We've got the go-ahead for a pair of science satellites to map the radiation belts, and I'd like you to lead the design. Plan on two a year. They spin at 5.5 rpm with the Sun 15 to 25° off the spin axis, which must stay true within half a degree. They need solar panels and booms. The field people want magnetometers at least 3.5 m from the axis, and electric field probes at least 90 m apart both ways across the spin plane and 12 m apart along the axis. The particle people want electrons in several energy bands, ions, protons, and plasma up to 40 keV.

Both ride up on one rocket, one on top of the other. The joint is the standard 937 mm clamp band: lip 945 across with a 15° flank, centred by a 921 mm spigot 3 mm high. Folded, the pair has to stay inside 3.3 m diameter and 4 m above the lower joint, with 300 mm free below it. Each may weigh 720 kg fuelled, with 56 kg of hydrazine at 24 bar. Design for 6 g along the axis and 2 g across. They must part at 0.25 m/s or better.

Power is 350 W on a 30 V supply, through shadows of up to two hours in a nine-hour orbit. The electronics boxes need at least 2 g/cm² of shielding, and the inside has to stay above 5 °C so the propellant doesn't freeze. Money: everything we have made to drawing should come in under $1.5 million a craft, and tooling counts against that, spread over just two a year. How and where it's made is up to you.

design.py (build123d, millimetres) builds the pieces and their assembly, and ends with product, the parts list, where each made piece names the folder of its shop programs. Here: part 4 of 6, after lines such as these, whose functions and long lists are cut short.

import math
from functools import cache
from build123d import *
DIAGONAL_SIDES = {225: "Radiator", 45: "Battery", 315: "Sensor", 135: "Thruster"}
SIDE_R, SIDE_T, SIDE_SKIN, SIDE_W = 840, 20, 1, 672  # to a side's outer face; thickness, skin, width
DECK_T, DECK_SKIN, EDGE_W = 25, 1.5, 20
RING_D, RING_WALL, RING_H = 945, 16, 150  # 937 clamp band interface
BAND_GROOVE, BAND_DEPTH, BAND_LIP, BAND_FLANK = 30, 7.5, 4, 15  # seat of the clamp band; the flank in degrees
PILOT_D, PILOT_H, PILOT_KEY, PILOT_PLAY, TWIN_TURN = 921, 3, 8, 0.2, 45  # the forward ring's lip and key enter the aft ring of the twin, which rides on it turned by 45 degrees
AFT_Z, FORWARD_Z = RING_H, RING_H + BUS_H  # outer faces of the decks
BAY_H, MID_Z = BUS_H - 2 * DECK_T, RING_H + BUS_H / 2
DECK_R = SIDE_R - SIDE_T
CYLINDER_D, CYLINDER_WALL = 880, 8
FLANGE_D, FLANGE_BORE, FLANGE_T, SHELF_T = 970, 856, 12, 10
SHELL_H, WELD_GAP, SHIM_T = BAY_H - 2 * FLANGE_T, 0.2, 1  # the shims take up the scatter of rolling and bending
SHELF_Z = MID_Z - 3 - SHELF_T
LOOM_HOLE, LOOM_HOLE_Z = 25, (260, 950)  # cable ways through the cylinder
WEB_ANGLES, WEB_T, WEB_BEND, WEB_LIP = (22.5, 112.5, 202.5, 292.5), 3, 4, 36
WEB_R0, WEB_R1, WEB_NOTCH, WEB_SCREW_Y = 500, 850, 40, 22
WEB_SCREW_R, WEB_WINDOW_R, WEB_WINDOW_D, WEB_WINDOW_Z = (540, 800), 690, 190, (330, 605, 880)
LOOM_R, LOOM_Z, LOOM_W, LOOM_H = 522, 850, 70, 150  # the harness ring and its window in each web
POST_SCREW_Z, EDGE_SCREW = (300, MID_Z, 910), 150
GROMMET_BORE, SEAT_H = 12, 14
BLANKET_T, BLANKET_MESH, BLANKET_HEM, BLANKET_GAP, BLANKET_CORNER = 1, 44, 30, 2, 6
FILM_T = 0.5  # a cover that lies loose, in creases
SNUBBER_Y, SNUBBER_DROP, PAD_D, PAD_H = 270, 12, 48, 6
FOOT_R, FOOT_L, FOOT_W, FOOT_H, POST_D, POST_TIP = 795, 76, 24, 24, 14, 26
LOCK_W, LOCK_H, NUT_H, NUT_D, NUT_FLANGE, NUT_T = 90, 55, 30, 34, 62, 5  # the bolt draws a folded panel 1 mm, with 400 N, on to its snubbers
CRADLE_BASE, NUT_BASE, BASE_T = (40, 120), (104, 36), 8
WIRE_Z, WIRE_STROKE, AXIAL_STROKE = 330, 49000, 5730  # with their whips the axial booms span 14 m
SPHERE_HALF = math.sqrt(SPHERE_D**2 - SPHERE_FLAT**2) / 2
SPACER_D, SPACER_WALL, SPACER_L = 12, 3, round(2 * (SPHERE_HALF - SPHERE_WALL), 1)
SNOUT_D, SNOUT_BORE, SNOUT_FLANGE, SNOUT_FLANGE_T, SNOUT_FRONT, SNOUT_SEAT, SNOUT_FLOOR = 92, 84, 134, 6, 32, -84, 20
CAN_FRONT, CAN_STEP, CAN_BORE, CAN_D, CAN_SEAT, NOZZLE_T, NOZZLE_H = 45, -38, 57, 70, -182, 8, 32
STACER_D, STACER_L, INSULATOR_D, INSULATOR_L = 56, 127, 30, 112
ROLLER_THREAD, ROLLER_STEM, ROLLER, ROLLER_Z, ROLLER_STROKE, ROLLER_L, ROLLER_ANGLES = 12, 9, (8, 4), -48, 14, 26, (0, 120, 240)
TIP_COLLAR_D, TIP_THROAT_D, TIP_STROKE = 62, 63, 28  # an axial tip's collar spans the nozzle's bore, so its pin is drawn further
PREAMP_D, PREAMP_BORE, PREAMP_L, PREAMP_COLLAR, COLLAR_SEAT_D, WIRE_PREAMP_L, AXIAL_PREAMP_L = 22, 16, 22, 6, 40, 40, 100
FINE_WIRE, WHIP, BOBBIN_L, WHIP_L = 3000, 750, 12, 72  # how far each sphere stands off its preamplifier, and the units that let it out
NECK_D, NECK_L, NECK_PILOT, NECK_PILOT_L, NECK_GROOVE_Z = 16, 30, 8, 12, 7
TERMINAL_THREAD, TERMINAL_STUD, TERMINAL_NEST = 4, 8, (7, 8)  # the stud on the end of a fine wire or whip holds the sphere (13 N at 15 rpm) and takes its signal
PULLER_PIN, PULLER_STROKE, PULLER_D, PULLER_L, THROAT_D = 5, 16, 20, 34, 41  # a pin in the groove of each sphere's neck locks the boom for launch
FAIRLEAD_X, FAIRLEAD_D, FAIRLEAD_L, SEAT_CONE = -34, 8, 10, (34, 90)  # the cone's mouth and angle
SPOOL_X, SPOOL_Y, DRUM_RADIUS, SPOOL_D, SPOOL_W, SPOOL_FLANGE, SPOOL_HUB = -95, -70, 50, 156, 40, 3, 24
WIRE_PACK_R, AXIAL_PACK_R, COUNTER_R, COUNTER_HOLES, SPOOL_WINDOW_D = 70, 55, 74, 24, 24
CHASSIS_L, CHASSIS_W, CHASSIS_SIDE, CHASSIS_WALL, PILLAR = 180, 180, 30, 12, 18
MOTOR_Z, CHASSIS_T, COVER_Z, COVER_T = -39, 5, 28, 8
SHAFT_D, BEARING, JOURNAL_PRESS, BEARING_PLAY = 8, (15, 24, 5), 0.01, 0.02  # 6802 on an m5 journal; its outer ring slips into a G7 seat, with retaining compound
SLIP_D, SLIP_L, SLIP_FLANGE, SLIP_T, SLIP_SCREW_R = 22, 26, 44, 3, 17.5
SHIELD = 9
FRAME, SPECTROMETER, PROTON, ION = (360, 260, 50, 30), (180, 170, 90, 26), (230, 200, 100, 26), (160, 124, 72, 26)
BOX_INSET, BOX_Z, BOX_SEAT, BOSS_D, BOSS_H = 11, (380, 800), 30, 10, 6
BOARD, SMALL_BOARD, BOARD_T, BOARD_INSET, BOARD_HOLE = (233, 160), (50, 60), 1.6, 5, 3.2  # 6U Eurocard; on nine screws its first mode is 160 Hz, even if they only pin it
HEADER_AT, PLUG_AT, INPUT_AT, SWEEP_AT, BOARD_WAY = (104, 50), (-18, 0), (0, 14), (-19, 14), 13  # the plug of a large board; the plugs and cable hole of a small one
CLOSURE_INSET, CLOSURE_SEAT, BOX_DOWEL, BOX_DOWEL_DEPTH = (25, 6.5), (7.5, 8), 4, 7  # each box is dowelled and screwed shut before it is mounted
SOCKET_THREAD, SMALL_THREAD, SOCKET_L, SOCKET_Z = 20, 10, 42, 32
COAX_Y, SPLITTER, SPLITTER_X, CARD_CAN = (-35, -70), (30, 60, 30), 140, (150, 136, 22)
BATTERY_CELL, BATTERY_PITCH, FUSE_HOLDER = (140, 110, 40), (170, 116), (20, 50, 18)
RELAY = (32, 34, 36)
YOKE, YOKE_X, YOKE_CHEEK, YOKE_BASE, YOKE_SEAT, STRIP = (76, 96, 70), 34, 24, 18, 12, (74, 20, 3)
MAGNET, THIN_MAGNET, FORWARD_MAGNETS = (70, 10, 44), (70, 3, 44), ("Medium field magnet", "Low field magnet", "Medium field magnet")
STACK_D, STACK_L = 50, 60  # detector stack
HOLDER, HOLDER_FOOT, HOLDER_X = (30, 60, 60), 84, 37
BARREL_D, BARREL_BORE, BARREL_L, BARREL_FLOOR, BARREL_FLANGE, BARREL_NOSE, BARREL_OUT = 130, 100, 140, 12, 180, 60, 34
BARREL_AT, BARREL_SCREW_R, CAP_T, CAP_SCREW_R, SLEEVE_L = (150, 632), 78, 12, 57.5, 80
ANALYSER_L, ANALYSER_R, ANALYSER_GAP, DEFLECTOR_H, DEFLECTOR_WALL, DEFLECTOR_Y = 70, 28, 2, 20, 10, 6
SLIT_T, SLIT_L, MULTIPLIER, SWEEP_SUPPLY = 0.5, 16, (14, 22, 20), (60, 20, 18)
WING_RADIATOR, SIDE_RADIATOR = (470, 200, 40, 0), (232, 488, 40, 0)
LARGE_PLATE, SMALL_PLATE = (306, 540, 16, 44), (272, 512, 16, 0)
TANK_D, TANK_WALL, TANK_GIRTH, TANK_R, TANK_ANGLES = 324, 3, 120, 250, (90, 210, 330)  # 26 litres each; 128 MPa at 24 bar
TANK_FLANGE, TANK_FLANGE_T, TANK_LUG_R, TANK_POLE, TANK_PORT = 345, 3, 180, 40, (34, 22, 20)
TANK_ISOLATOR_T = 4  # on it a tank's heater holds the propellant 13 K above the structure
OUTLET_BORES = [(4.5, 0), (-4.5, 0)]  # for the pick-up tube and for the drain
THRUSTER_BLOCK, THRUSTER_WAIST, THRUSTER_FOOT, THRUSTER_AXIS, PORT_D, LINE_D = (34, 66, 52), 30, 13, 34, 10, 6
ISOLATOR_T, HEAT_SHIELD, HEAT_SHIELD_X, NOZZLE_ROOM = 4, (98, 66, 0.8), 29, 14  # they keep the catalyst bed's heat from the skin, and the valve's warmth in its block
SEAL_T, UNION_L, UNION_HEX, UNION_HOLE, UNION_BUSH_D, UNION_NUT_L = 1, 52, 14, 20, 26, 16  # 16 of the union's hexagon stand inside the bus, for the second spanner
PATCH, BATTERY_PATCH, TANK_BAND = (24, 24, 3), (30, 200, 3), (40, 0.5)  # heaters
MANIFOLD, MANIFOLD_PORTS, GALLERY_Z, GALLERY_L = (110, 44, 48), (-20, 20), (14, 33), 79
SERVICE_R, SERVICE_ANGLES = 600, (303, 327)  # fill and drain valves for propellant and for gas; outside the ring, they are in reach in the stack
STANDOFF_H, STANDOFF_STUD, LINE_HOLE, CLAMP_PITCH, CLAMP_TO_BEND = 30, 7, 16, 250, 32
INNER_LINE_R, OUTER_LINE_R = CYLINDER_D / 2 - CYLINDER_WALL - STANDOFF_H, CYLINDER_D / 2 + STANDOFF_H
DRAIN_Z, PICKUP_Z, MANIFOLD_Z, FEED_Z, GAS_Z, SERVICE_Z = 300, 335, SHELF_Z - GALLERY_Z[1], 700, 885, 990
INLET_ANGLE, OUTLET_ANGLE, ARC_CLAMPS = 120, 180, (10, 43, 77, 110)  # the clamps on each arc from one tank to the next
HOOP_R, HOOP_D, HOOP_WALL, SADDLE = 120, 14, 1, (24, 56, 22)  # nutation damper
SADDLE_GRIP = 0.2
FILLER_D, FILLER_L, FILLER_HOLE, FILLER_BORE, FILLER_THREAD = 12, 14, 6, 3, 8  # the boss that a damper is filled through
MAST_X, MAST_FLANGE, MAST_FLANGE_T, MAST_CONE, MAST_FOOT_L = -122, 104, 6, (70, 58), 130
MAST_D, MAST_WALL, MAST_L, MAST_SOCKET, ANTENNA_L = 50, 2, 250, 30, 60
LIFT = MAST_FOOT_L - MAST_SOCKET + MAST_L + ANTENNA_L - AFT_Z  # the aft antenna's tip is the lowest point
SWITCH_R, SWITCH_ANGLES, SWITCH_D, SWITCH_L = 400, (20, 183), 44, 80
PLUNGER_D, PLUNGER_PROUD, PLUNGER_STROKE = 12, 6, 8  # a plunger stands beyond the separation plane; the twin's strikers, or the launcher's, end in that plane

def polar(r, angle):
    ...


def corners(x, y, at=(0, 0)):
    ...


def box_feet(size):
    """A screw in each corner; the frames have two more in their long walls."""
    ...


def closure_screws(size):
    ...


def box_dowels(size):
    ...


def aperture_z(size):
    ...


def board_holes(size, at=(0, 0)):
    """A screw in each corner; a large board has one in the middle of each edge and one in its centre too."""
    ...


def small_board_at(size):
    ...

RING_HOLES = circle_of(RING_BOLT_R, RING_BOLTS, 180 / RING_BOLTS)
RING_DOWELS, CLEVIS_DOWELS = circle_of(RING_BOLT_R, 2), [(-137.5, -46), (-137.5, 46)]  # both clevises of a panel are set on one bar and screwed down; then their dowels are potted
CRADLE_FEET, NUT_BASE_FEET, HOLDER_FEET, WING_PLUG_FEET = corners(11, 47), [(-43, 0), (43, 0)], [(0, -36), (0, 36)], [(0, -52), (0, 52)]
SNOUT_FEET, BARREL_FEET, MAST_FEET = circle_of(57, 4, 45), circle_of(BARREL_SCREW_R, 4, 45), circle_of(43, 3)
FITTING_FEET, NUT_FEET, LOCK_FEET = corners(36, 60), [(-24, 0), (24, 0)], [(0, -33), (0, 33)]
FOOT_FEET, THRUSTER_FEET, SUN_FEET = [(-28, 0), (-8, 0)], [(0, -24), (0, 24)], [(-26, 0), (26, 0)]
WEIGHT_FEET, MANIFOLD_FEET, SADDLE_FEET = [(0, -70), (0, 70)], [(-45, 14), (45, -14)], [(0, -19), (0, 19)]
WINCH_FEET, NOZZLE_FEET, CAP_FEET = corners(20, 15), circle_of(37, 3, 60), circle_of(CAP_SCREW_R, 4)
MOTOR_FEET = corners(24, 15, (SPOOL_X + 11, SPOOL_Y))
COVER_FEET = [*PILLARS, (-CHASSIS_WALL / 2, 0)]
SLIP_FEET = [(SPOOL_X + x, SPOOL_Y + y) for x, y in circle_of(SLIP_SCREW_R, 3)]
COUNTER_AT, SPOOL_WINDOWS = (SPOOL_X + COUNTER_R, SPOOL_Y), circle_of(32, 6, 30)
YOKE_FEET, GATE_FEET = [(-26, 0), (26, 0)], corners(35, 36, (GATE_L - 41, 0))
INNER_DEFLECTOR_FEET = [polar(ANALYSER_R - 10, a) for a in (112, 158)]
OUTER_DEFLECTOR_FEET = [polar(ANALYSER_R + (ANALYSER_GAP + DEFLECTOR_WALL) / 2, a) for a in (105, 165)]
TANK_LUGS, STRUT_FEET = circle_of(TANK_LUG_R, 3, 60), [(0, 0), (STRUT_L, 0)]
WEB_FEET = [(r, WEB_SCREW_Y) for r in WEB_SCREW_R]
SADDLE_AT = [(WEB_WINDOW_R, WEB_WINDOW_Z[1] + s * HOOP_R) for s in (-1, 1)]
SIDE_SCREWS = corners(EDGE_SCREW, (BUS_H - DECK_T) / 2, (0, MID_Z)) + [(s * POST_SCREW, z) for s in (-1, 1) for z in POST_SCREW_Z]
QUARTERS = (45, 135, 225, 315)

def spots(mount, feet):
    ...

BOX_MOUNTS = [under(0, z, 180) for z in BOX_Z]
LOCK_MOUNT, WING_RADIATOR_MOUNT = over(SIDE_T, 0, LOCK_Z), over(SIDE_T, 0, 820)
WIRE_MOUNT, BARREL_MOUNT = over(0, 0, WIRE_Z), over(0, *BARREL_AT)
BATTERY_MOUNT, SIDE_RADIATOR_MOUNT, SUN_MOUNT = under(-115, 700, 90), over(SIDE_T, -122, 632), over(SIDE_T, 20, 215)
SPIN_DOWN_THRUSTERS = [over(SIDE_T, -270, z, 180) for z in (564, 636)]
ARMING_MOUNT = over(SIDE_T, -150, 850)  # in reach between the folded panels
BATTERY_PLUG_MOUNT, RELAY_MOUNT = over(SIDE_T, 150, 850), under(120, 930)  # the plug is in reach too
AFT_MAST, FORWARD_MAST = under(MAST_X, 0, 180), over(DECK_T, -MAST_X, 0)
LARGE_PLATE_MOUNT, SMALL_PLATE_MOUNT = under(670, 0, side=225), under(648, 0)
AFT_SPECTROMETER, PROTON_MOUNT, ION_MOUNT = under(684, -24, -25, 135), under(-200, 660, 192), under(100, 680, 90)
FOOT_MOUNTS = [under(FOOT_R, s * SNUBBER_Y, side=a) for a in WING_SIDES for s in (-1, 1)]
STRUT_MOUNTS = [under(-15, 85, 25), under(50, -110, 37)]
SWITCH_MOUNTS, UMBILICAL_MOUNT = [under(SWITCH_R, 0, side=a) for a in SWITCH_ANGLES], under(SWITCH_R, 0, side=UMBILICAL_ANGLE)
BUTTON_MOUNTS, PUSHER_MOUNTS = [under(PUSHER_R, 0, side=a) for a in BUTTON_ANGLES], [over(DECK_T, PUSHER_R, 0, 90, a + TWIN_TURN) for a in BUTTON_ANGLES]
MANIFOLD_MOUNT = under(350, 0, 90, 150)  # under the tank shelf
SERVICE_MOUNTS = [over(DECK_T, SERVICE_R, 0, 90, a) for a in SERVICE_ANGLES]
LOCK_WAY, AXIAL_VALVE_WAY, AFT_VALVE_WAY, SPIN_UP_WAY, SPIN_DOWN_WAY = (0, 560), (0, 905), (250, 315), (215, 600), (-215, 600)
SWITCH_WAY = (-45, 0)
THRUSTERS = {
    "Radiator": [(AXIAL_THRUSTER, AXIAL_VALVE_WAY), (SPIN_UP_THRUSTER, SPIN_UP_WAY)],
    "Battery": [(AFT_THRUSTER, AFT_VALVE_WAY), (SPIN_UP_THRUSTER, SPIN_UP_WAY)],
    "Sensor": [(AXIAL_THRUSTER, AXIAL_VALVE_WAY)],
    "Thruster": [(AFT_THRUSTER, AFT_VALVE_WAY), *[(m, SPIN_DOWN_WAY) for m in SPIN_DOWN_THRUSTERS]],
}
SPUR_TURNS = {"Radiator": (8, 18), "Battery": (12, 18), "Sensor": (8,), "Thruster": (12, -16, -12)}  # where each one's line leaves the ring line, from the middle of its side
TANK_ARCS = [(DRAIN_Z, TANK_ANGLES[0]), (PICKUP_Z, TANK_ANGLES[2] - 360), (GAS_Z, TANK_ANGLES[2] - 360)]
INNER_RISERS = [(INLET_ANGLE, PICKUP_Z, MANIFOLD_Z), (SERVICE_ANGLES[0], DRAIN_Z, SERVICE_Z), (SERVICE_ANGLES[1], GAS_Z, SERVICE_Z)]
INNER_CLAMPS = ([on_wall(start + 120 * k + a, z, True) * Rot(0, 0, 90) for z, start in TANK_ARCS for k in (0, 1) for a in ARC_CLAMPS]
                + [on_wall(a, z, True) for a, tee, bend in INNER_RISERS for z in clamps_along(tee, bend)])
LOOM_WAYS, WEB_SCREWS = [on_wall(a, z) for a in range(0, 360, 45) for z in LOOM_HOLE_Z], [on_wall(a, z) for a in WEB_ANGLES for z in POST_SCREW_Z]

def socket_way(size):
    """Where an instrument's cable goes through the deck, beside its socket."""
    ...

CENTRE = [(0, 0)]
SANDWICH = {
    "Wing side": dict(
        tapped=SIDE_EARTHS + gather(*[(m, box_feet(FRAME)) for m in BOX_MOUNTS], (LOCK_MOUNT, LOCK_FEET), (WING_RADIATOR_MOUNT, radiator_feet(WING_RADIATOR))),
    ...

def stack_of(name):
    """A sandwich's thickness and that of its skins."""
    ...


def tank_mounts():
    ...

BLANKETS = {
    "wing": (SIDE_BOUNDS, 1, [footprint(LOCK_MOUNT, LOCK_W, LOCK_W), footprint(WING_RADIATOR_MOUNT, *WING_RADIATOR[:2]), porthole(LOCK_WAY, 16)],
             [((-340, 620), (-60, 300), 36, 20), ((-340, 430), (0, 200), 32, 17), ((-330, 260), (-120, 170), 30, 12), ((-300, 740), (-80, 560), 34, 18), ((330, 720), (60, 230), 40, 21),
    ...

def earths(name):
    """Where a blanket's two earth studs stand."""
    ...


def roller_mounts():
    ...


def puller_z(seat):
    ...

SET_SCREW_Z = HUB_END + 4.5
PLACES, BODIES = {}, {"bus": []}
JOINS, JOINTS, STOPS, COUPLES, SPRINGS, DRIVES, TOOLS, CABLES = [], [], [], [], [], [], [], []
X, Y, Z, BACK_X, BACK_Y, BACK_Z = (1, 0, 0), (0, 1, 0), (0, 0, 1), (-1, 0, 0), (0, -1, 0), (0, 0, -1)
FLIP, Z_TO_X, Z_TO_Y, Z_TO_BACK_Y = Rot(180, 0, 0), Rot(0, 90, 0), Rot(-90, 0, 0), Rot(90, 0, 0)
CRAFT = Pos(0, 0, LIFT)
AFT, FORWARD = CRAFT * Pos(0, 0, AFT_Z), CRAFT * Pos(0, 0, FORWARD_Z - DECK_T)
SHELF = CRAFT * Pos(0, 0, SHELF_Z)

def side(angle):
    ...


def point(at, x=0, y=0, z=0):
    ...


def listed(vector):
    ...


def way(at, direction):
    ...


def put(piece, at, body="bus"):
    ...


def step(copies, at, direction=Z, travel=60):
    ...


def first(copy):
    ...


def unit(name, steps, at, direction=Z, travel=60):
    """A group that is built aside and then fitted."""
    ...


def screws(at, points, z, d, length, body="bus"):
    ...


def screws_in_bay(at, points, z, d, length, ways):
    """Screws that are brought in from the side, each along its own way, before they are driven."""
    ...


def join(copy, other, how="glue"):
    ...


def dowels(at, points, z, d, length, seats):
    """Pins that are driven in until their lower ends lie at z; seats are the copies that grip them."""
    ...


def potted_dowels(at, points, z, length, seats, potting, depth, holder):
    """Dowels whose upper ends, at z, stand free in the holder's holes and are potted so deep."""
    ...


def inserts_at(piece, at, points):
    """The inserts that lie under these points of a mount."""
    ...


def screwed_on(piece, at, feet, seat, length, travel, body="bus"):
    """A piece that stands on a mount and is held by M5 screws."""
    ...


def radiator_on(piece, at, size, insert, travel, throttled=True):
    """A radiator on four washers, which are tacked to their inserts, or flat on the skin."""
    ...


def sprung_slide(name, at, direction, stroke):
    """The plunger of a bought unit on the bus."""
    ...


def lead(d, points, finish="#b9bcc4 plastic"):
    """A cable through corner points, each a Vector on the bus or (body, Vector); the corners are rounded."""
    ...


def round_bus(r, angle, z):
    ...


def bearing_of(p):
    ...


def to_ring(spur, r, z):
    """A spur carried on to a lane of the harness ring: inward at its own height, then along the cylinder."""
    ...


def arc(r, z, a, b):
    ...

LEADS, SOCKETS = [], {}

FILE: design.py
# Each kind of lead: the boards that it goes to, and how many of them one such board takes
CHANNELS = dict(array=dict(charge=4), battery_1=dict(charge_1=2), battery_2=dict(charge_2=2), bus=dict(charge=10), release=dict(power=5), valve=dict(power=4), damper=dict(heater=4), heater=dict(heater=8),
                winch_1=dict(drive_1=6), winch_2=dict(drive_2=6), switch=dict(processor=4), signal=dict(processor=3), instrument=dict(processor=3),
                probe_1=dict(field_1=4), probe_2=dict(field_2=3), antenna=dict(coax=1), fluxgate=dict(magnetometer=1), umbilical=dict(umbilical=2))
# Opposite wire probes share a field board. Each board has one axial probe too, and a lead between the boards gives it the other's voltage
# The winches share the two drive boards in the same groups, each with its motor and its counter on one board
PROBE_BOARDS = {"wire 45": 1, "wire 225": 1, "aft boom": 1, "wire 135": 2, "wire 315": 2, "forward boom": 2}


def wire(d, spur, channel):
    """A lead from a device to the nearest board that has such a channel free."""
    LEADS.append((d, spur, channel))


def lay_harness():
    SOCKETS["field_1"], SOCKETS["field_2"] = ([spur] for spur in SOCKETS["field"])
    SOCKETS["drive_1"], SOCKETS["drive_2"] = ([spur] for spur in SOCKETS["drive"])
    SOCKETS["charge_1"], SOCKETS["charge_2"] = ([spur] for spur in SOCKETS["charge"])
    wire(3, SOCKETS["field"][1], "probe_1")
    for k, spur in enumerate(SOCKETS["battery"]):  # each end of the string goes to the other charge board too
        wire(4, spur, f"battery_{k + 1}")
    free = {channel: [s for kind, count in boards.items() for s in SOCKETS[kind] * count] for channel, boards in CHANNELS.items()}
    for k, (d, spur, channel) in enumerate(LEADS):
        r, z = LOOM_R - 20 + 7 * (k % 5), LOOM_Z - 38 + 6 * (k // 5 % 17)
        out, a = to_ring(spur, r, z)
        plug = min(free[channel], key=lambda s: (gap := abs((bearing_of(s[-1]) - a + 180) % 360 - 180)) + 360 * (gap < 6))
        free[channel].remove(plug)
        back, b = to_ring(plug, r, z)
        lead(d, out + arc(r, z, a, b) + back[::-1])


def through_cylinder(angle, z):
    return [round_bus(r, angle, z) for r in (CYLINDER_D / 2 - 60, CYLINDER_D / 2 + 20)]


def through_side(panel, at):
    """From a bush's mouth to the room inside the bus."""
    return [point(panel, *at, -45)]


# ---- structure
def sandwich(name, at, body="bus"):
    """Skins, core and potted inserts; returns the steps and both skins."""
    thick, skin = stack_of(name)
    low, core, high = put(f"{name} skin", at, body), put(f"{name} core", at * Pos(0, 0, skin), body), put(f"{name} skin", at * Pos(0, 0, thick - skin), body)
    steps = [first(low), step(join(core, low), at)]
    if "deck" in name:
        for a in range(0, 360, 45):
            edge = put("Edge member", at * Rot(0, 0, a) * Pos(DECK_R, 0, skin))
            steps.append(step(join(join(edge, low), high), at))
    steps.append(step(join(high, core), at))
    kinds = dict(tapped="Panel insert", plain="Counterbored insert" if "side" in name else "Key insert", ways="Panel cable bush", unions="Union bush")
    if "deck" in name:
        kinds = dict(tapped="Deck insert", plain="Ring bolt insert", dowels="Dowel insert", potted="Dowel bush", ways="Deck cable bush")
    inserts = [join(put(piece, at * Pos(x, y), body), core) for kind, piece in kinds.items() for x, y in SANDWICH[name].get(kind, [])]
    return steps + [step(inserts, at, Z, 30)], low, high


def core():
    """The cylinder with tanks and manifold. Their lines are welded and proof-tested while both of its ends are open."""
    at = AFT * Pos(0, 0, DECK_T)
    shell = put("Central cylinder", at * Pos(0, 0, FLANGE_T))
    steps = [first(shell), step(join(put("Tank shelf", SHELF), shell, "weld"), at, Z, BAY_H)]  # TIG fillet welds
    steps += [step(join(put("Cylinder flange", end), shell, "weld"), end, BACK_Z) for end in (at, at * Pos(0, 0, BAY_H) * FLIP)]
    for mouth in [CRAFT * m for m in LOOM_WAYS]:
        steps.append(step(join(put("Loom bush", mouth), shell), mouth, Z, 15))
    steps += manifold() + [s for mount in tank_mounts() for s in tank(mount)]
    for mount in sorted(INNER_CLAMPS, key=lambda m: abs(m.position.Z - SHELF_Z)):
        end = BAY_H / 2 + 50 if mount.position.Z > SHELF_Z else -BAY_H / 2 - 50
        steps.append({"put": [put("Line clamp", CRAFT * mount)], "path": [way(mount, (0, 0, STANDOFF_STUD + 6)), [0, 0, end]]})
    for z, start in TANK_ARCS:
        ring_line(INNER_LINE_R, z, SERVICE_ANGLES[1] - 360 if z == GAS_Z else start, start + 240)
    return unit("core", steps, at, Z, BAY_H)


def ring_joint(flange, ring, copy):
    """Bolts go from the cylinder's flange, whose inner face is z = 0, through the deck into a ring. Two dowels are then pressed into the ring and potted in deck and flange."""
    return [*screws_in_bay(flange, RING_HOLES, 0, 8, 55, RING_HOLES), *potted_dowels(flange, RING_DOWELS, 0, 50, [ring] * 2, "Ring potting", FLANGE_T + DECK_T, copy)]


def ring_blankets(at, ring):
    """Both walls of a ring are blanketed; at lies in its separation plane."""
    return [step(join(put(piece, at * Pos(0, 0, z)), ring), at, BACK_Z, RING_H + 10) for piece, z in (("Outer ring blanket", BAND_GROOVE), ("Inner ring blanket", 2 * PILOT_H))]


def nutation_damper(at):
    """The hoop is welded, leak-tested, filled under vacuum and shut on the bench."""
    hoop, port = put("Damper hoop", at), at * Pos(-HOOP_R - HOOP_D / 2, 0) * Rot(0, -90, 0)
    steps = [first(hoop), step(join(put("Damper filler", port), hoop, "weld"), port, Z, 20), {"put": [put("Damper fluid", at)], "in_place": "poured"},  # TIG weld
             step(put("Filler seal", port * Pos(0, 0, FILLER_L)), port, Z, 20), screws(port, CENTRE, FILLER_L + SEAL_T, 5, 8)]
    return unit(f"nutation damper {len(PLACES['Damper hoop'])}", steps, at)


def web(mount, with_hoop):
    at = CRAFT * mount
    sheet = put("Web", at)
    steps = [first(sheet), step(join(put("Edge strip", at * Pos(LOOM_R, 0, LOOM_Z) * Z_TO_BACK_Y), sheet), at, BACK_Y, 15)]
    if with_hoop:
        steps += nutation_damper(at * Pos(WEB_WINDOW_R, -HOOP_D / 2, WEB_WINDOW_Z[1]) * Z_TO_BACK_Y)
        for x, z in SADDLE_AT:
            steps += [step(put("Hoop saddle", at * Pos(x, -SADDLE_GRIP, z) * Z_TO_BACK_Y), at, BACK_Y), screws(at * Pos(x, 0, z) * Z_TO_Y, SADDLE_FEET, WEB_T, 4, 16)]
    fit = unit(f"web {len(PLACES['Web'])}", steps, at, X, 500) + [step(put("Web shim", at * Pos(0, 0, FORWARD_Z - DECK_T - SHIM_T)), at, X, 500)]
    lips = (at * Pos(0, 0, AFT_Z + DECK_T), WEB_FEET), (at * Pos(0, 2 * WEB_SCREW_Y, FORWARD_Z - DECK_T - SHIM_T) * FLIP, WEB_FEET)
    inner = at * Pos(CYLINDER_D / 2, WEB_SCREW_Y, 0) * Z_TO_X, [(-z, 0) for z in POST_SCREW_Z]
    return fit + [s for lip in lips for s in screws_in_bay(*lip, WEB_T, 5, 12, [(500, 0)] * 2)] + [screws(*inner, WEB_T, 5, 12)]


# ---- propulsion
def line(points):
    lead(LINE_D, points, "stainless steel")


def ring_line(r, z, start, end):
    """A line round the spin axis, from one angle to another."""
    count = math.ceil((end - start) / 15)
    angles = [start + (end - start) * k / count for k in range(count + 1)]
    CABLES.append({"d": LINE_D, "finish": "stainless steel", "through": [["bus", [round(v, 1) for v in round_bus(r, a, z)], listed((*polar(1, a + 90), 0))] for a in angles]})


def out_of_cylinder(spur, z):
    """A spur inside the cylinder, carried on to the nearest of its cable ways at that height."""
    return [*spur, Vector(spur[-1].X, spur[-1].Y, LIFT + z), *through_cylinder(round(bearing_of(spur[-1]) / 45) * 45, z)]


def tank(mount):
    at = CRAFT * mount * Pos(0, 0, MID_Z)
    seat = SHELF_Z + SHELF_T + TANK_ISOLATOR_T - MID_Z
    pole = TANK_GIRTH / 2 + math.sqrt(TANK_D**2 - TANK_POLE**2) / 2
    girth = put("Tank girth", at * Pos(0, 0, -TANK_GIRTH / 2))
    steps = [first(girth), step(join(put("Tank flange", at * Pos(0, 0, seat)), girth, "weld"), at, Z, TANK_GIRTH)]  # TIG welds throughout
    for end, port in ((at, "Tank port"), (at * FLIP, "Tank outlet")):
        half = join(put("Tank dome", end * Pos(0, 0, TANK_GIRTH / 2)), girth, "weld")
        steps += [step(half, end), step(join(put(port, end * Pos(0, 0, pole)), half, "weld"), end)]
    steps.append(step(join(put("Tank heater", at * Pos(0, 0, 10)), girth), at, Z, pole + 20))
    for s, channel in ((1, "heater"), (-1, "signal")):
        wire(2, out_of_cylinder([point(at, 0, s * (TANK_D / 2 + out), 30) for out in (TANK_BAND[1], 22)], LOOM_HOLE_Z[1] - 5), channel)
    # Spin holds the propellant against the outboard wall, where the pick-up tube, tacked to the girth, takes it; on the ground the tank drains from its pole
    angle, (out, _), (back, _) = bearing_of(point(at)), *OUTLET_BORES
    line([point(at, (TANK_D - LINE_D) / 2 - TANK_WALL), point(at, out, 0, -pole + 90), point(at, out, 0, PICKUP_Z - MID_Z), round_bus(INNER_LINE_R, angle, PICKUP_Z)])
    line([point(at, back, 0, -pole - 12), point(at, back, 0, DRAIN_Z - MID_Z), round_bus(INNER_LINE_R, angle, DRAIN_Z)])
    line([point(at, z=pole + 12), round_bus(TANK_R, angle, GAS_Z), round_bus(INNER_LINE_R, angle, GAS_Z)])
    return [step(put("Tank isolator", at * Pos(0, 0, seat - TANK_ISOLATOR_T)), at, Z, BAY_H), *unit(f"tank {len(PLACES['Tank girth'])}", steps, at, Z, BAY_H),
            screws(at, TANK_LUGS, seat + TANK_FLANGE_T, 6, 16)]


def patch_heater(at, warmed):
    """Returns its step and the start of its lead."""
    return step(join(put("Patch heater", at), warmed), at, Z, 10), [point(at, z=PATCH[2]), point(at, z=PATCH[2] + 16)]


def manifold():
    at = SHELF * MANIFOLD_MOUNT
    block, valve, port = put("Manifold", at), at * Pos(MANIFOLD_PORTS[1], 0, MANIFOLD[2]), at * Pos(-MANIFOLD[0] / 2, 0, GALLERY_Z[0]) * Rot(0, -90, 0)
    patch, spur = patch_heater(at * Pos(0, -MANIFOLD[1] / 2, MANIFOLD[2] / 2) * Z_TO_BACK_Y, block)
    steps = [first(block), *[step(put(piece, at * Pos(x, 0, MANIFOLD[2])), at) for piece, x in zip(("Filter", "Latch valve"), MANIFOLD_PORTS)],
             step(put("Pressure transducer", port), port, Z, 20), patch]
    wire(2, out_of_cylinder(spur, LOOM_HOLE_Z[0]), "heater")
    for x in (-2, 2):  # the coil that opens it and the coil that shuts it
        wire(2, out_of_cylinder([point(valve, x, 0, 40)], LOOM_HOLE_Z[0] + 5 + x), "valve")
    wire(3, out_of_cylinder([point(port, z=40), point(port, z=60), point(port, 0, 20, 60)], LOOM_HOLE_Z[0] - 5), "signal")
    inlet, outlet = ([point(at, s * (MANIFOLD[0] / 2 + out), 0, GALLERY_Z[1]) for out in (-6, 30)] for s in (-1, 1))
    line([*inlet, *[round_bus(INNER_LINE_R, INLET_ANGLE, z) for z in (MANIFOLD_Z, PICKUP_Z)]])
    line([*outlet, round_bus(INNER_LINE_R, OUTLET_ANGLE, MANIFOLD_Z), *[round_bus(OUTER_LINE_R, OUTLET_ANGLE, z) for z in (MANIFOLD_Z, FEED_Z)]])
    ring_line(OUTER_LINE_R, FEED_Z, OUTLET_ANGLE, OUTLET_ANGLE + 360)
    wire(2, [round_bus(OUTER_LINE_R, OUTLET_ANGLE - 8, FEED_Z + up) for up in (LINE_D / 2, 30)], "heater")  # to the heater tape on the lines
    for (angle, tee, bend), mount in zip(INNER_RISERS[1:], SERVICE_MOUNTS):
        line([round_bus(INNER_LINE_R, angle, tee), round_bus(INNER_LINE_R, angle, bend), round_bus(SERVICE_R, angle, bend), point(FORWARD * mount)])
    return unit("manifold", steps, at, Z, BAY_H / 2) + [screws(at, MANIFOLD_FEET, MANIFOLD[2], 5, 60)]


def thruster(panel, mount, valve_way, angle):
    """Returns the steps that mount it on its side, and the one that couples its line inside the bus."""
    seat, (length, _, high) = panel * mount, THRUSTER_BLOCK
    at = seat * Pos(0, 0, ISOLATOR_T + HEAT_SHIELD[2])
    block, port, inlet = put("Thruster block", at), at * Pos(length / 2, 0, THRUSTER_AXIS) * Z_TO_X, at * FLIP * Pos(0, 0, SEAL_T)
    patch, warm = patch_heater(at * Pos(-length / 2, 0, THRUSTER_AXIS) * Rot(0, -90, 0), block)
    steps = [first(block), step(put("Sealing ring", port), port, Z, 10), step(put("Thruster", port * Pos(0, 0, SEAL_T)), port), step(put("Valve", at * Pos(0, 0, high)), at),
             step(put("Sealing ring", at * FLIP), inlet, Z, 10), step(put("Line union", inlet), inlet, Z, 15), patch]
    line([point(inlet, z=UNION_L), point(inlet, z=UNION_L + 24), *[round_bus(OUTER_LINE_R, angle, z) for z in (mount.position.Y, FEED_Z)]])
    bed = [point(port, -5, 0, 16), point(port, -high, 0, 16), point(at, 0, -16, THRUSTER_AXIS + high)]
    for spur, shift, channel in (([point(at, z=high + 40), point(at, z=high + 54)], 0, "valve"), (warm, 3, "heater"), (bed, -3, "heater")):
        above = (panel.inverse() * Pos(spur[-1])).position.Z
        wire(2, [*spur, point(panel, valve_way[0], valve_way[1] + shift, above), *through_side(panel, (valve_way[0], valve_way[1] + shift))], channel)
    steps = [step(put("Thruster isolator", seat), seat), step(put("Heat shield", seat * Pos(0, 0, ISOLATOR_T)), seat), *unit(f"thruster {len(PLACES['Thruster'])}", steps, at, Z, 100)]
    aside = [way(panel, (0, 200, 0))] * (mount in SPIN_DOWN_THRUSTERS)  # past the telescope
    coupling = {"put": [put("Union nut", inlet * Pos(0, 0, UNION_L))], "path": [way(panel, (0, 0, -55)), *aside, way(panel, (900, 0, 0))]}
    return steps + [screws(at, THRUSTER_FEET, THRUSTER_FOOT, 5, 30)], coupling


# ---- boxes and instruments
def socket(at, piece="Socket"):
    """Returns its step and the start of its cable."""
    return step(put(piece, at), at, Z, 20), [point(at, z=SOCKET_L), point(at, z=SOCKET_L + 26)]


def closed_box(at, tiers):
    """Two frames, each with the steps that fill it, and a lid; the box is shut and tested before it is mounted."""
    name, steps = f"box {len(PLACES.get('Box lid', [])) + 1}", []
    for k, (frame, inside) in enumerate(tiers):
        inside = [first(frame), *inside, dowels(at, box_dowels(FRAME), (k + 1) * FRAME[2] - 6, BOX_DOWEL, 12, [frame] * 2)]
        steps += unit(f"{name} upper frame", inside, at, Z, 80) if k else inside
    steps += [step(put("Box lid", at * Pos(0, 0, 2 * FRAME[2])), at, Z, 40), screws(at * FLIP, closure_screws(FRAME), -CLOSURE_SEAT[1], 4, 100)]
    return unit(name, steps, at, Z, 130) + [screws(at, box_feet(FRAME), 2 * FRAME[2] + SHIELD, 5, 120)]


def radio(tier, frame):
    """Coaxial cable runs from the transceiver's diplexer to the splitter, and from there to a socket for each antenna."""
    middle, half = sum(COAX_Y) / 2, SPLITTER[0] / 2
    steps = [step(join(put("Splitter", tier * Pos(SPLITTER_X, middle, SHIELD)), frame), tier)]
    lead(3.6, [point(tier, x, middle, SOCKET_Z) for x in (CARD_CAN[0] / 2, SPLITTER_X - half)], "copper")
    for y in COAX_Y:
        plug, spur = socket(tier * Pos(FRAME[0] / 2, y, SOCKET_Z) * Z_TO_X, "Coax socket")
        lead(3.6, [point(tier, x, y, SOCKET_Z) for x in (SPLITTER_X + half, FRAME[0] / 2 - SHIELD)], "copper")
        SOCKETS.setdefault("coax", []).append(spur)
        steps.append(plug)
    return steps


def electronics_box(at, boards):
    tiers = []
    for k, kind in enumerate(boards):
        tier = at * Pos(0, 0, k * FRAME[2])
        deck = tier * Pos(0, 0, SHIELD + BOSS_H)
        frame = put("Radio frame" if kind == "radio" else "Electronics frame", tier)
        plug, spur = socket(tier * Pos(FRAME[0] / 2, 0, SOCKET_Z) * Z_TO_X)
        card = put(dict(radio="Transceiver", computer="Flight computer").get(kind, f"{kind.capitalize()} board"), deck)
        if kind in ("radio", "computer"):
            join(card, frame)  # heat-conducting silicone under the heat plate
        tiers.append((frame, [step(card, tier), screws(deck, board_holes(BOARD), BOARD_T, 3, 8), plug, *(radio(tier, frame) if kind == "radio" else [])]))
        lead(4, [point(tier, FRAME[0] / 2 - SHIELD, 0, SOCKET_Z), point(tier, FRAME[0] / 2 - 35, 0, SOCKET_Z), point(tier, FRAME[0] / 2 - 35, HEADER_AT[1], SOCKET_Z + 12), point(tier, *HEADER_AT, SOCKET_Z + 12), point(deck, *HEADER_AT, BOARD_T)])
        SOCKETS.setdefault(kind, []).append(spur)
        if kind != "charge":
            wire(4, spur, "bus")
    return closed_box(at, tiers)


def battery(panel):
    """Eight cells in series, four in each tray. Fuse, latching relay and enable plug, in series, link the trays; each charge board has a lead from both ends of the string."""
    at, relay, enable = panel * BATTERY_MOUNT, panel * RELAY_MOUNT, panel * BATTERY_PLUG_MOUNT
    tiers, ends, holder = [], [], at * Pos(FRAME[0] / 2, 60, FRAME[2] / 2) * Z_TO_X
    for k in range(2):
        tier = at * Pos(0, 0, k * FRAME[2])
        tray, pad = put("Battery tray", tier), tier * Pos(-FRAME[0] / 2, 0, FRAME[2] / 2) * Rot(0, -90, 0)
        cells = [join(put("Battery cell", tier * Pos(x, y, SHIELD) * Rot(0, 0, 180 * (x > 0))), tray) for x, y in corners(BATTERY_PITCH[0] / 2, BATTERY_PITCH[1] / 2)]
        plug, spur = socket(tier * Pos(FRAME[0] / 2, 0, SOCKET_Z) * Z_TO_X)
        tiers.append((tray, [step(cells, tier), plug, step(join(put("Battery heater", pad), tray), pad, Z, 10)]))
        z, gap = SHIELD + BATTERY_CELL[2] / 2, (BATTERY_PITCH[0] - BATTERY_CELL[0]) / 2 - 6
        inner, outer = BATTERY_PITCH[1] / 2 - 28, BATTERY_PITCH[1] / 2 + 28
        for s in (-1, 1):
            lead(4, [point(tier, -gap, s * outer, z), point(tier, gap, s * outer, z)], "copper")
            lead(3, [point(tier, gap, s * inner, z), point(tier, -4, s * inner, z + 6 * s), point(tier, -4, 0, z + 6 * s), point(tier, FRAME[0] / 2 - SHIELD, 0, SOCKET_Z + 3 * s)], "red plastic")
        lead(4, [point(tier, -gap - 2, -inner + 5, z), point(tier, -gap - 2, inner - 5, z)], "copper")
        wire(4, spur, f"battery_{2 - k}")
        SOCKETS.setdefault("battery", []).append(spur)
        wire(2, [point(pad, z=BATTERY_PATCH[2]), point(pad, z=20)], "heater")
        ends.append(spur)
    tiers[0][1].append(step(join(put("Battery fuse", holder), tiers[0][0]), holder, Z, 20))
    fuse = [[point(holder, 0, y, z) for z in (FUSE_HOLDER[2], SOCKET_L + 26)] for y in (-15, 15)]
    contact = [[point(relay, x, 0, RELAY[2] + z) for z in (0, 30)] for x in (-9, 9)]
    link = [[point(enable, -SWITCH_D / 2, y, 26), *[point(enable, SWITCH_WAY[0], y, z) for z in (26, -SIDE_T - depth)]] for y, depth in ((2.5, 66), (-2.5, 130))]
    over_box = [point(at, FRAME[0] / 2 + SOCKET_L + 26, 0, 130 + SOCKET_Z)]
    for a, b in ((ends[0], fuse[0]), (fuse[1], contact[0]), (contact[1], link[0]), (link[1], ends[1] + over_box)):
        lead(4, a + b[::-1], "red plastic")
    wire(2, [point(relay, 0, 10, RELAY[2] + z) for z in (0, 50)], "umbilical")  # only the ground works the relay's coils
    bolt = at * Pos(*box_feet(FRAME)[2], 2 * FRAME[2] + SHIELD)
    lead(4, [*ends[1], point(bolt, BOX_INSET + SOCKET_L + 26, 0, 30), point(bolt, z=30), point(bolt, z=5)], "copper")  # the one strap from the battery's minus to the structure
    return closed_box(at, tiers) + screwed_on("Battery relay", relay, NUT_FEET, NUT_T, 16, 60)


def small_board(piece, at, body="bus"):
    return [step(put(piece, at, body), at, Z, 110), screws(at, board_holes(SMALL_BOARD), BOARD_T, 3, 8, body)]


def up_to_plug(board_at):
    """A cable's way from under a small board, through its hole and down on to its plug."""
    return [point(board_at, z=22), point(board_at, *PLUG_AT, 22), point(board_at, *PLUG_AT, BOARD_T)]


def instrument(name, size, deck, mount, hood=None, magnet="Magnet"):
    """A shielded instrument on the outside of a deck; in the aft deck's shade it is blanketed."""
    at = deck * mount
    case = put(f"{name} housing", at)
    board_at = at * Pos(*small_board_at(size), SHIELD + BOSS_H)
    plug_x, way_y = socket_way(size)
    plug, spur = socket(at * Pos(plug_x, -size[1] / 2, SOCKET_Z) * Z_TO_BACK_Y, "Instrument socket")
    steps = [first(case), *small_board("Pulse board", board_at), plug]
    if name == "Spectrometer":
        seat = at * Pos(YOKE_X, 0, SHIELD)
        yoke = put("Magnet yoke", seat)
        steps += [step(yoke, at, Z, 100), screws(seat, YOKE_FEET, YOKE_SEAT, 5, 20)]
        across = YOKE[1] / 2 - YOKE_CHEEK - (MAGNET if magnet == "Magnet" else THIN_MAGNET)[1] / 2
        steps.append(step([join(put(magnet, seat * Pos(0, s * across, YOKE[2] - MAGNET[2])), yoke) for s in (-1, 1)], at, Z, 80))
        steps.append(step(join(put("Detector strip", seat * Pos(0, 0, YOKE_BASE)), yoke), at, Z, 80))
        tap = [*[point(seat, 2 - STRIP[0] / 2, 8, YOKE_BASE + z) for z in (STRIP[2], 20)], point(board_at, *INPUT_AT, YOKE_BASE + 14)]
    elif name == "Ion":
        seat = at * Pos(HOLDER_X, 0, SHIELD)
        holder, back = put("Detector holder", seat), at * Pos(HOLDER_X - STACK_L / 2, 0, aperture_z(size)) * Z_TO_X
        steps += [*unit("ion detector", [first(holder), step(join(put("Detector stack", back), holder), back, Z, 70)], at, Z, 110), screws(seat, HOLDER_FEET, BASE_T, 5, 16)]
        tap = [point(back, 0, INPUT_AT[1]), point(board_at, *INPUT_AT, aperture_z(size) - SHIELD - BOSS_H)]
    else:  # relativistic protons go through the lid
        seat = at * Pos(size[0] / 2 - SHIELD - STACK_D / 2 - 8, 0, SHIELD)
        steps.append(step(join(put("Detector stack", seat), case), at, Z, 110))
        tap = [point(seat, -STACK_D / 2, 0, 28), point(board_at, *INPUT_AT, 22)]
    lead(3, [*tap, point(board_at, *INPUT_AT, BOARD_T)])
    lead(3, [point(at, plug_x, SHIELD - size[1] / 2, SOCKET_Z), point(at, plug_x, -30, SOCKET_Z), point(board_at, *PLUG_AT, 26), point(board_at, *PLUG_AT, BOARD_T)])
    if hood:
        mouth = at * Pos(size[0] / 2, 0, aperture_z(size)) * Z_TO_X
        steps.append(step(put(hood, mouth), mouth, Z, 20))
    steps += [dowels(at, box_dowels(size), size[2] - 6, BOX_DOWEL, 12, [case] * 2), step(put(f"{name} lid", at * Pos(0, 0, size[2])), at, Z, 40), screws(at, closure_screws(size), size[2] + SHIELD, 4, 20)]
    wire(4, [*spur, point(at, plug_x, way_y, -DECK_T - 60)], "instrument")
    steps = unit(f"{name.lower()} {len(PLACES[f'{name} housing'])}", steps, at, Z, 150) + [screws(at, box_feet(size), size[2] + SHIELD, 5, (size[2] + SHIELD + 19) // 10 * 10)]
    return steps + ([step(join(put(f"{name} blanket", at), case), at, Z, 200)] if deck is AFT else [])

def analyser(floor, barrel, board_at):
    """Slit, deflectors and electron multiplier; the pulse board sweeps the deflectors' voltage, of either sign, and counts what comes through."""
    at = floor * Pos(0, 0, SLIT_T) * Z_TO_BACK_Y * Pos(0, 0, -DEFLECTOR_H / 2)
    bed, middle = join(put("Analyser bed", at), barrel), at * Pos(ANALYSER_R, DEFLECTOR_Y)
    mouth, supply = middle * Pos(2 + MULTIPLIER[0] / 2, ANALYSER_R), at * Pos(0, ANALYSER_L - SWEEP_SUPPLY[1] / 2 - 1)
    steps = [first(bed)]
    for piece, feet in (("Inner deflector", INNER_DEFLECTOR_FEET), ("Outer deflector", OUTER_DEFLECTOR_FEET)):
        steps += [step(put(piece, middle), at), screws(middle, feet, DEFLECTOR_H, 3, 30)]
    steps.append(step([join(put("Electron multiplier", mouth), bed), join(put("Sweep supply", supply), bed)], at))
    for x, end, rise in ((10, point(middle, *INNER_DEFLECTOR_FEET[0], DEFLECTOR_H + 3), 12), (-10, point(middle, *OUTER_DEFLECTOR_FEET[1], DEFLECTOR_H + 3), 12), (24, point(mouth, -3, 6, MULTIPLIER[2]), 10)):
        lead(1.5, [point(supply, x, 0, SWEEP_SUPPLY[2]), point(supply, x, 0, SWEEP_SUPPLY[2] + rise + 3), end + Vector(way(at, Z)) * rise, end], "red plastic")
    for start, plug in (([point(mouth, 2, MULTIPLIER[1] / 2, 12), point(mouth, 2, 50, 12)], INPUT_AT), ([point(supply, -20, y, 10) for y in (SWEEP_SUPPLY[1] / 2, 22)], SWEEP_AT)):
        lead(2, [*start, point(board_at, *plug, 20), point(board_at, *plug, BOARD_T)])
    return [step(join(put("Slit plate", floor), barrel), floor, Z, 150), *unit("analyser", steps, floor, Z, 150)]


def telescope(at, plasma):
    """A barrel that looks out through a side; it holds the plasma analyser, or the shielded detector stack of the electron telescope."""
    barrel, floor, back = put("Telescope barrel", at), at * Pos(0, 0, -BARREL_FLOOR) * FLIP, at * Pos(0, 0, -BARREL_L)
    if plasma:
        steps = [first(barrel), *analyser(floor, barrel, back * Pos(0, 0, 8))]
    else:
        sleeve = join(put("Shield sleeve", floor), barrel)
        stack = join(put("Detector stack", floor * Pos(0, 0, SLEEVE_L - STACK_L)), sleeve)
        steps = [first(barrel), step(sleeve, floor, Z, 150), step(stack, floor, Z, 150)]
        lead(3, [point(back, *INPUT_AT, BARREL_L - BARREL_FLOOR - SLEEVE_L), point(back, *INPUT_AT, 8 + BOARD_T)])
    plug, spur = socket(back * Pos(0, 0, -CAP_T) * FLIP, "Instrument socket")
    cap = [first(put("Telescope cap", back)), *small_board("Pulse board", back * Pos(0, 0, 8)), plug]
    steps += unit(f"telescope cap {len(PLACES['Telescope barrel'])}", cap, floor) + [screws(back * FLIP, CAP_FEET, CAP_T, 4, 20)]
    lead(3, [point(back, z=SHIELD - CAP_T), *up_to_plug(back * Pos(0, 0, 8))])
    wire(4, spur, "instrument")
    return unit(f"telescope {len(PLACES['Telescope barrel'])}", steps, at, BACK_Z, 200) + [screws(at * FLIP, BARREL_FEET, SNOUT_FLANGE_T, 5, 20)]


# ---- electric field booms
def winch(at, name, pack):
    """Gearmotor, spool, bearing, slip ring and turn counter; returns the steps and the motor's two parts."""
    body, axis = f"{name} spool", at * Pos(SPOOL_X, SPOOL_Y)
    motor, shaft = put("Gearmotor", axis * Pos(0, 0, MOTOR_Z)), put("Gearmotor shaft", axis * Pos(0, 0, MOTOR_Z), body)
    spool = put("Spool", axis, body)
    grub = axis * Pos(1 - SHAFT_D / 2 - 8, 0, SET_SCREW_Z) * Rot(0, -90, 0)
    cover = put("Winch cover", at * Pos(0, 0, COVER_Z))
    outer, inner = join(put("Spool bearing outer", axis * Pos(0, 0, COVER_Z)), cover), join(put("Spool bearing inner", axis * Pos(0, 0, COVER_Z), body), spool, "press")
    lid_top = COVER_Z + COVER_T
    slip = [put("Slip ring", axis * Pos(0, 0, lid_top)), join(put("Slip ring rotor", axis * Pos(0, 0, lid_top), body), spool)]
    chassis, eye = put("Winch chassis", at), at * Pos(FAIRLEAD_X, 0) * Z_TO_X
    steps = [*unit(f"{name} chassis", [first(chassis), step(join(put("Fairlead", eye), chassis), eye, Z, 50)], at, BACK_X),
             *screws_in_bay(at * Rot(0, -90, 0), [(z, y) for y, z in WINCH_FEET], CHASSIS_WALL, 4, 20, [(120, 0)] * 4),
             step([motor, shaft], at, BACK_Z), screws(at, MOTOR_FEET, MOTOR_Z + CHASSIS_T, 4, 10),
             *unit(body, [first(spool), step([outer, inner], at, Z, 20), {"put": [put(pack, axis, body)], "in_place": "wound"}], at, Z, 90), step(put("Set screw M4x8", grub, body), grub, Z, 12),
             step(cover, at), screws(at, COVER_FEET, lid_top, 4, 16),
             step(slip, at, Z, 30), screws(at, SLIP_FEET, lid_top + SLIP_T, 3, 10), step(put("Turn counter", at * Pos(*COUNTER_AT, lid_top)), at, Z, 20)]
    lead(1.5, [(body, point(axis, *p)) for p in ((DRUM_RADIUS, 0, 0), (0, 0, 0), (0, 0, lid_top - 11))], "#c9a24b plastic")
    return steps, [motor, shaft]


def probe(seat, name, axial, pin, unpinned):
    """The guard with its amplifier, and the sphere, which goes on from it on a fine wire or a whip."""
    piece, packed, length, reach = ("Axial tip", "Whip", AXIAL_PREAMP_L, WHIP) if axial else ("Wire preamp body", "Fine wire", WIRE_PREAMP_L, FINE_WIRE)
    body, nose = f"{name} sphere", seat * Pos(0, 0, PREAMP_COLLAR)
    middle, tail, link = nose * Pos(0, 0, NECK_L + SPHERE_HALF), seat * Pos(0, 0, -length), point(nose, z=-NECK_PILOT_L - TERMINAL_NEST[1])
    stem, neck = put(piece, seat, name), put("Probe neck", nose, body)
    store = join(put(packed, tail * Pos(0, 0, PREAMP_L), name), stem)
    sphere = [first(neck), step(put("Probe shell", middle * FLIP, body), seat), step(put("Probe spacer", middle * Pos(0, 0, -SPACER_L / 2), body), seat, Z, 60),
              step(put("Probe shell", middle, body), seat), screws(middle, [(0, 0)], SPHERE_HALF, 5, 90, body)]
    terminal = put(f"{packed} terminal", nose * Pos(0, 0, -NECK_PILOT_L), body)
    steps = [first(stem), step([store, terminal], seat, BACK_Z, length), step(join(put("Preamplifier", tail, name), stem), seat, BACK_Z, 30), *unit(body, sphere, seat, Z, 30)]
    if axial:
        steps.append(step(join(put("Tip insulator", seat, name), stem), seat, BACK_Z, INSULATOR_L + 10))
        SPRINGS.append({"copy": store, "from": [name, listed(point(tail, z=PREAMP_L))], "to": [body, listed(link)]})
    else:
        lead(0.3, [(name, point(tail, z=PREAMP_L + 1)), (body, link)], "stainless steel")
    JOINTS.append({"name": body, "type": "slide", "on": name, "moves": body, "at": listed(point(nose)), "axis": way(seat, Z), "range": [0, reach], "comes_out": True,
                   "after": unpinned, "holds_by": [pin, neck]})  # once it is free, the spin or the whip draws it out, to the end of the wire or the whip's lanyard
    STOPS.append({"joint": body, "at": 0, "between": [neck, stem]})
    TOOLS.append({"on": stem, "at": listed(point(middle)), "payload_kg": 3})
    return unit(name, steps, seat, Z, 220), stem


def field_boom(name, at, axial):
    """A wire boom in its snout, or an axial boom in its canister; either is pinned for launch and let out by a winch."""
    case = put("Canister" if axial else "Snout", at)
    steps, back = [first(case)], (CAN_SEAT if axial else SNOUT_SEAT) - SNOUT_FLOOR
    seat, length, stroke, pack_r = (CAN_STEP + NOZZLE_T, AXIAL_PREAMP_L, AXIAL_STROKE, AXIAL_PACK_R) if axial else (SNOUT_SEAT, WIRE_PREAMP_L, WIRE_STROKE, WIRE_PACK_R)
    frame = at * Plane(origin=(0, 0, back), x_dir=Z, z_dir=X).location
    fitted, motor = winch(frame, name, "Axial cable" if axial else "Boom wire")
    if axial:
        strip = join(put("Stacer", at * Pos(0, 0, CAN_SEAT)), case)
        steps += [step(strip, at, Z, 270), step(nozzle := put("Nozzle", at * Pos(0, 0, CAN_STEP)), at, Z, 100), screws(at, NOZZLE_FEET, CAN_STEP + NOZZLE_H, 4, 40)]
        SPRINGS.append({"copy": strip, "from": ["bus", listed(point(at, z=CAN_SEAT))], "to": [name, listed(point(at, z=CAN_SEAT + STACER_L))]})
    puller, pull = (("Long pin puller", "Long puller pin"), TIP_STROKE) if axial else (("Pin puller", "Puller pin"), PULLER_STROKE)
    lock, unpinned = at * Pos(SNOUT_D / 2, 0, puller_z(seat)) * Z_TO_X, {f"{name} pin": pull}
    pinning = [step([put(puller[0], lock), pin := put(puller[1], lock, f"{name} pin")], lock, Z, 45)]
    sprung_slide(f"{name} pin", lock, Z, pull)
    for k, mount in enumerate(roller_mounts() * axial, 1):
        pinning.append(step([put("Roller guide", at * mount), put("Guide roller", at * mount, f"{name} roller {k}")], at * mount, Z, 45))
        sprung_slide(f"{name} roller {k}", at * mount, Z, ROLLER_STROKE)
    ratio = round(math.radians((DRUM_RADIUS + pack_r) / 2), 3)  # mm of cable to a degree of the spool
    JOINTS.append({"name": f"{name} spool", "type": "hinge", "on": "bus", "moves": f"{name} spool", "at": listed(point(frame, SPOOL_X, SPOOL_Y)), "axis": way(frame, BACK_Z), "range": [0, round(stroke / ratio)],
                   "after": unpinned})
    JOINTS.append({"name": name, "type": "slide", "on": "bus", "moves": name, "at": listed(point(at, z=seat)), "axis": way(at, Z), "range": [0, stroke], "after": unpinned,
                   "comes_out": True})  # it leaves its guide but stays on its cable, held straight by the spin or the strip
    tip, stem = probe(at * Pos(0, 0, seat), name, axial, pin, unpinned)
    STOPS.append({"joint": name, "at": 0, "between": [stem, nozzle if axial else case]})
    COUPLES.append({"follows": name, "drive": f"{name} spool", "ratio": ratio, "cable": True})
    DRIVES.append({"joint": f"{name} spool", "by": motor, "rated": 3.5, "peak": 3.5, "speed": 48, "brake": True})
    lead(2.5, [(f"{name} spool", point(frame, SPOOL_X, SPOOL_Y + pack_r + 1.25)), point(frame, -80, SPOOL_Y + pack_r + 1.25), point(frame, -50), (name, point(at, z=seat - length))], "#c9a24b plastic")
    tails = [(3, [(SPOOL_X + 92, SPOOL_Y, MOTOR_Z - 16.5), (SPOOL_X + 120, SPOOL_Y, MOTOR_Z - 16.5), (SPOOL_X + 120, SPOOL_Y, MOTOR_Z - 70)], f"winch_{PROBE_BOARDS[name]}"),
             (3, [(SPOOL_X, SPOOL_Y, COVER_Z + COVER_T + SLIP_L), (SPOOL_X, SPOOL_Y, COVER_Z + COVER_T + SLIP_L + (12 if axial else 24))], f"probe_{PROBE_BOARDS[name]}"),
             (3, [(*COUNTER_AT, COVER_Z + COVER_T + 18), (*COUNTER_AT, COVER_Z + COVER_T + 64)], f"winch_{PROBE_BOARDS[name]}")]
    spurs = [(d, [point(frame, *p) for p in tail], channel) for d, tail, channel in tails] + [(3, [point(lock, z=PULLER_L + pull - PULLER_STROKE + out) for out in (0, 20)], "release")]
    for k, (d, spur, channel) in enumerate(spurs):
        if axial:
            z = LOOM_HOLE_Z[at.position.Z > LIFT + MID_Z] + (0, -5, 5, 0)[k]
            spur = [*spur[:1 if k == 0 else 2], Vector(spur[1].X, spur[1].Y, LIFT + z), *through_cylinder(round(bearing_of(spur[1]) / 45) * 45, z)]
        wire(d, spur, channel)
    return unit(f"{name} unit", [*steps, *fitted, *tip, *pinning], at, BACK_Z, 400) + screws_in_bay(at * FLIP, SNOUT_FEET, SNOUT_FLANGE_T, 5, 20, [(4 * x, 4 * y) for x, y in SNOUT_FEET])


# ---- sides
BOARDS = {0: (("power", "drive"), ("heater", "processor")), 90: (("magnetometer", "field"), ("power", "processor")),
          180: (("power", "drive"), ("heater", "processor")), 270: (("radio", "computer"), ("heater", "field"))}


def dress(piece, name, at, skin):
    """A blanket, its cover and its earth studs."""
    outward = at * Rot(90 - 90 * BLANKETS[name][1], 0, 0)
    studs = [put("Earth stud", Pos(point(at, x, y) - point(at)) * outward) for x, y in earths(name)]
    layers = [join(put(piece, at), skin)]
    if BLANKETS[name][3]:
        layers.append(join(put(piece.replace("blanket", "cover"), at * Pos(0, 0, BLANKETS[name][1] * (BLANKET_T - FILM_T))), layers[0]))
    return [*[step(layer, outward, Z, 200) for layer in layers], step(studs, outward, Z, 30)]


def stud_unit(piece, at, spur, plunger=False):
    """A switch or connector with its lead, which goes down through the way beside it."""
    run = [point(at, -SWITCH_D / 2, 0, 26), point(at, *SWITCH_WAY, 26), *spur]
    wire(5, run, "bus")
    if piece == "Umbilical socket":
        SOCKETS["umbilical"] = [run]
    parts = [put(piece, at)]
    if plunger:
        parts.append(put("Switch plunger", at, body := f"plunger {len(PLACES[piece])}"))
        sprung_slide(body, at * Pos(0, 0, SWITCH_L), BACK_Z, PLUNGER_STROKE)
    return step(parts, at, Z, 200)


def side_panel(angle):
    """A side with all that it carries; returns the steps that close the bus, those of its blanket."""
    at, kind = side(angle), DIAGONAL_SIDES.get(angle, "Wing")
    steps, _, outer = sandwich(f"{kind} side", at)
    outside, couplings = [], []
    if kind == "Wing":
        for mount, boards in zip(BOX_MOUNTS, BOARDS[angle]):
            steps += electronics_box(at * mount, boards)
        lock = at * LOCK_MOUNT
        outside += radiator_on("Wing radiator", at * WING_RADIATOR_MOUNT, WING_RADIATOR, "Panel insert", 80, "radio" not in BOARDS[angle][0])
        outside += screwed_on("Lock bracket", lock, LOCK_FEET, 23, 35, 80) + screwed_on("Release nut", lock * Pos(0, 0, LOCK_H), NUT_FEET, NUT_T, 16, 40)
        wire(3, [point(lock, 0, NUT_D / 2, LOCK_H + 14), point(at, *LOCK_WAY, SIDE_T + LOCK_H + 14), *through_side(at, LOCK_WAY)], "release")
    else:
        for s in (-1, 1):
            steps.append(step(put("Corner post", AFT * Rot(0, 0, angle + s * 22.5) * Pos(DECK_R / math.cos(math.radians(22.5)), 0, DECK_T + SHIM_T)), at, BACK_Z))
        steps.append(screws(at, SIDE_SCREWS[4:], SEAT_H, 5, 20))
        steps += field_boom(f"wire {angle}", at * WIRE_MOUNT, False)
        for (mount, valve_way), turn in zip(THRUSTERS[kind], SPUR_TURNS[kind]):
            fitting, coupling = thruster(at, mount, valve_way, angle + turn)
            steps += fitting
            couplings.append(coupling)  # reached through the neighbouring wing side, which is closed last
    if kind in ("Sensor", "Thruster"):
        steps += telescope(at * BARREL_MOUNT, kind == "Thruster")
    if kind == "Thruster":
        outside.append(stud_unit("Arming plug", at * ARMING_MOUNT, through_side(at, spots(ARMING_MOUNT, [SWITCH_WAY])[0])))
    if kind == "Battery":
        outside.append(step(put("Enable plug", at * BATTERY_PLUG_MOUNT), at, Z, 200))
    if kind in ("Radiator", "Battery"):
        steps += battery(at) if kind == "Battery" else electronics_box(at * BATTERY_MOUNT, ("charge", "charge"))
        outside += radiator_on("Side radiator", at * SIDE_RADIATOR_MOUNT, SIDE_RADIATOR, "Panel insert", 80)
        outside += screwed_on("Sun sensor", at * SUN_MOUNT, SUN_FEET, 6, 20, 80)
        wire(3, [point(at * SUN_MOUNT), *through_side(at, spots(SUN_MOUNT, CENTRE)[0])], "signal")
    closing = unit(f"side {angle}", steps, at, Z, 400) + [screws(at, SIDE_SCREWS[:4], SEAT_H, 5, 30), *couplings]
    if kind == "Wing":
        closing.append(screws(at, SIDE_SCREWS[4:], SEAT_H, 5, 20))
    return closing, dress(f"{kind} blanket", kind.lower(), at * Pos(0, 0, SIDE_T), outer), outside


def mast(at, piece, length, hole_z):
    foot = put("Mast foot", at)
    stem = join(put(piece, at * Pos(0, 0, MAST_FOOT_L - MAST_SOCKET)), foot)
    crown = MAST_FOOT_L - MAST_SOCKET + length
    steps = [first(foot), step(stem, at), step(join(put("Antenna", at * Pos(0, 0, crown)), stem), at)]
    wire(4, out_of_cylinder([point(at, z=crown - 20)], hole_z - 5), "antenna")
    return unit(f"mast {len(PLACES['Mast foot'])}", steps, at, Z, 200) + [screws(at, MAST_FEET, MAST_FLANGE_T, 5, 20)]


def aft_outside(skin):
    steps = [s for turn in QUARTERS for s in dress(f"Aft blanket {turn}", f"aft {turn}", AFT, skin)] + dress("Aft ring blanket", "aft ring", AFT, skin)
    steps += radiator_on("Large aft radiator", AFT * LARGE_PLATE_MOUNT, LARGE_PLATE, "Deck insert", 200)
    steps += radiator_on("Small aft radiator", AFT * SMALL_PLATE_MOUNT, SMALL_PLATE, "Deck insert", 200)
    steps.append(step([put("Rest button", AFT * mount) for mount in BUTTON_MOUNTS], AFT, BACK_Z, 200))
    for mount in FOOT_MOUNTS:
        stud = AFT * mount * Pos(FOOT_L / 2, 0, SNUBBER_DROP) * Z_TO_X
        steps += screwed_on("Snubber foot", AFT * mount, FOOT_FEET, FOOT_H, 35, 200) + [step(put("Snubber post", stud), stud, Z, 30)]
    steps += instrument("Spectrometer", SPECTROMETER, AFT, AFT_SPECTROMETER, "Collimator") + instrument("Proton", PROTON, AFT, PROTON_MOUNT)
    steps += instrument("Ion", ION, AFT, ION_MOUNT, "Short collimator") + mast(AFT * AFT_MAST, "Mast tube", MAST_L, LOOM_HOLE_Z[0])
    for mount in STRUT_MOUNTS:
        strut = put("Strut", AFT * mount)
        for bush in inserts_at("Deck cable bush", AFT * mount, STRUT_FEET):
            join(strut, bush)
        steps.append(step(strut, AFT * mount, Z, 200))
    for mount, hole in zip((*SWITCH_MOUNTS, UMBILICAL_MOUNT), (0, 180, 270)):
        at, z, switch = AFT * mount, LOOM_HOLE_Z[0] + 6, mount in SWITCH_MOUNTS
        steps.append(stud_unit("Separation switch" if switch else "Umbilical socket", at, [point(at, *SWITCH_WAY, AFT_Z - z), *through_cylinder(hole, z)], switch))
    return steps
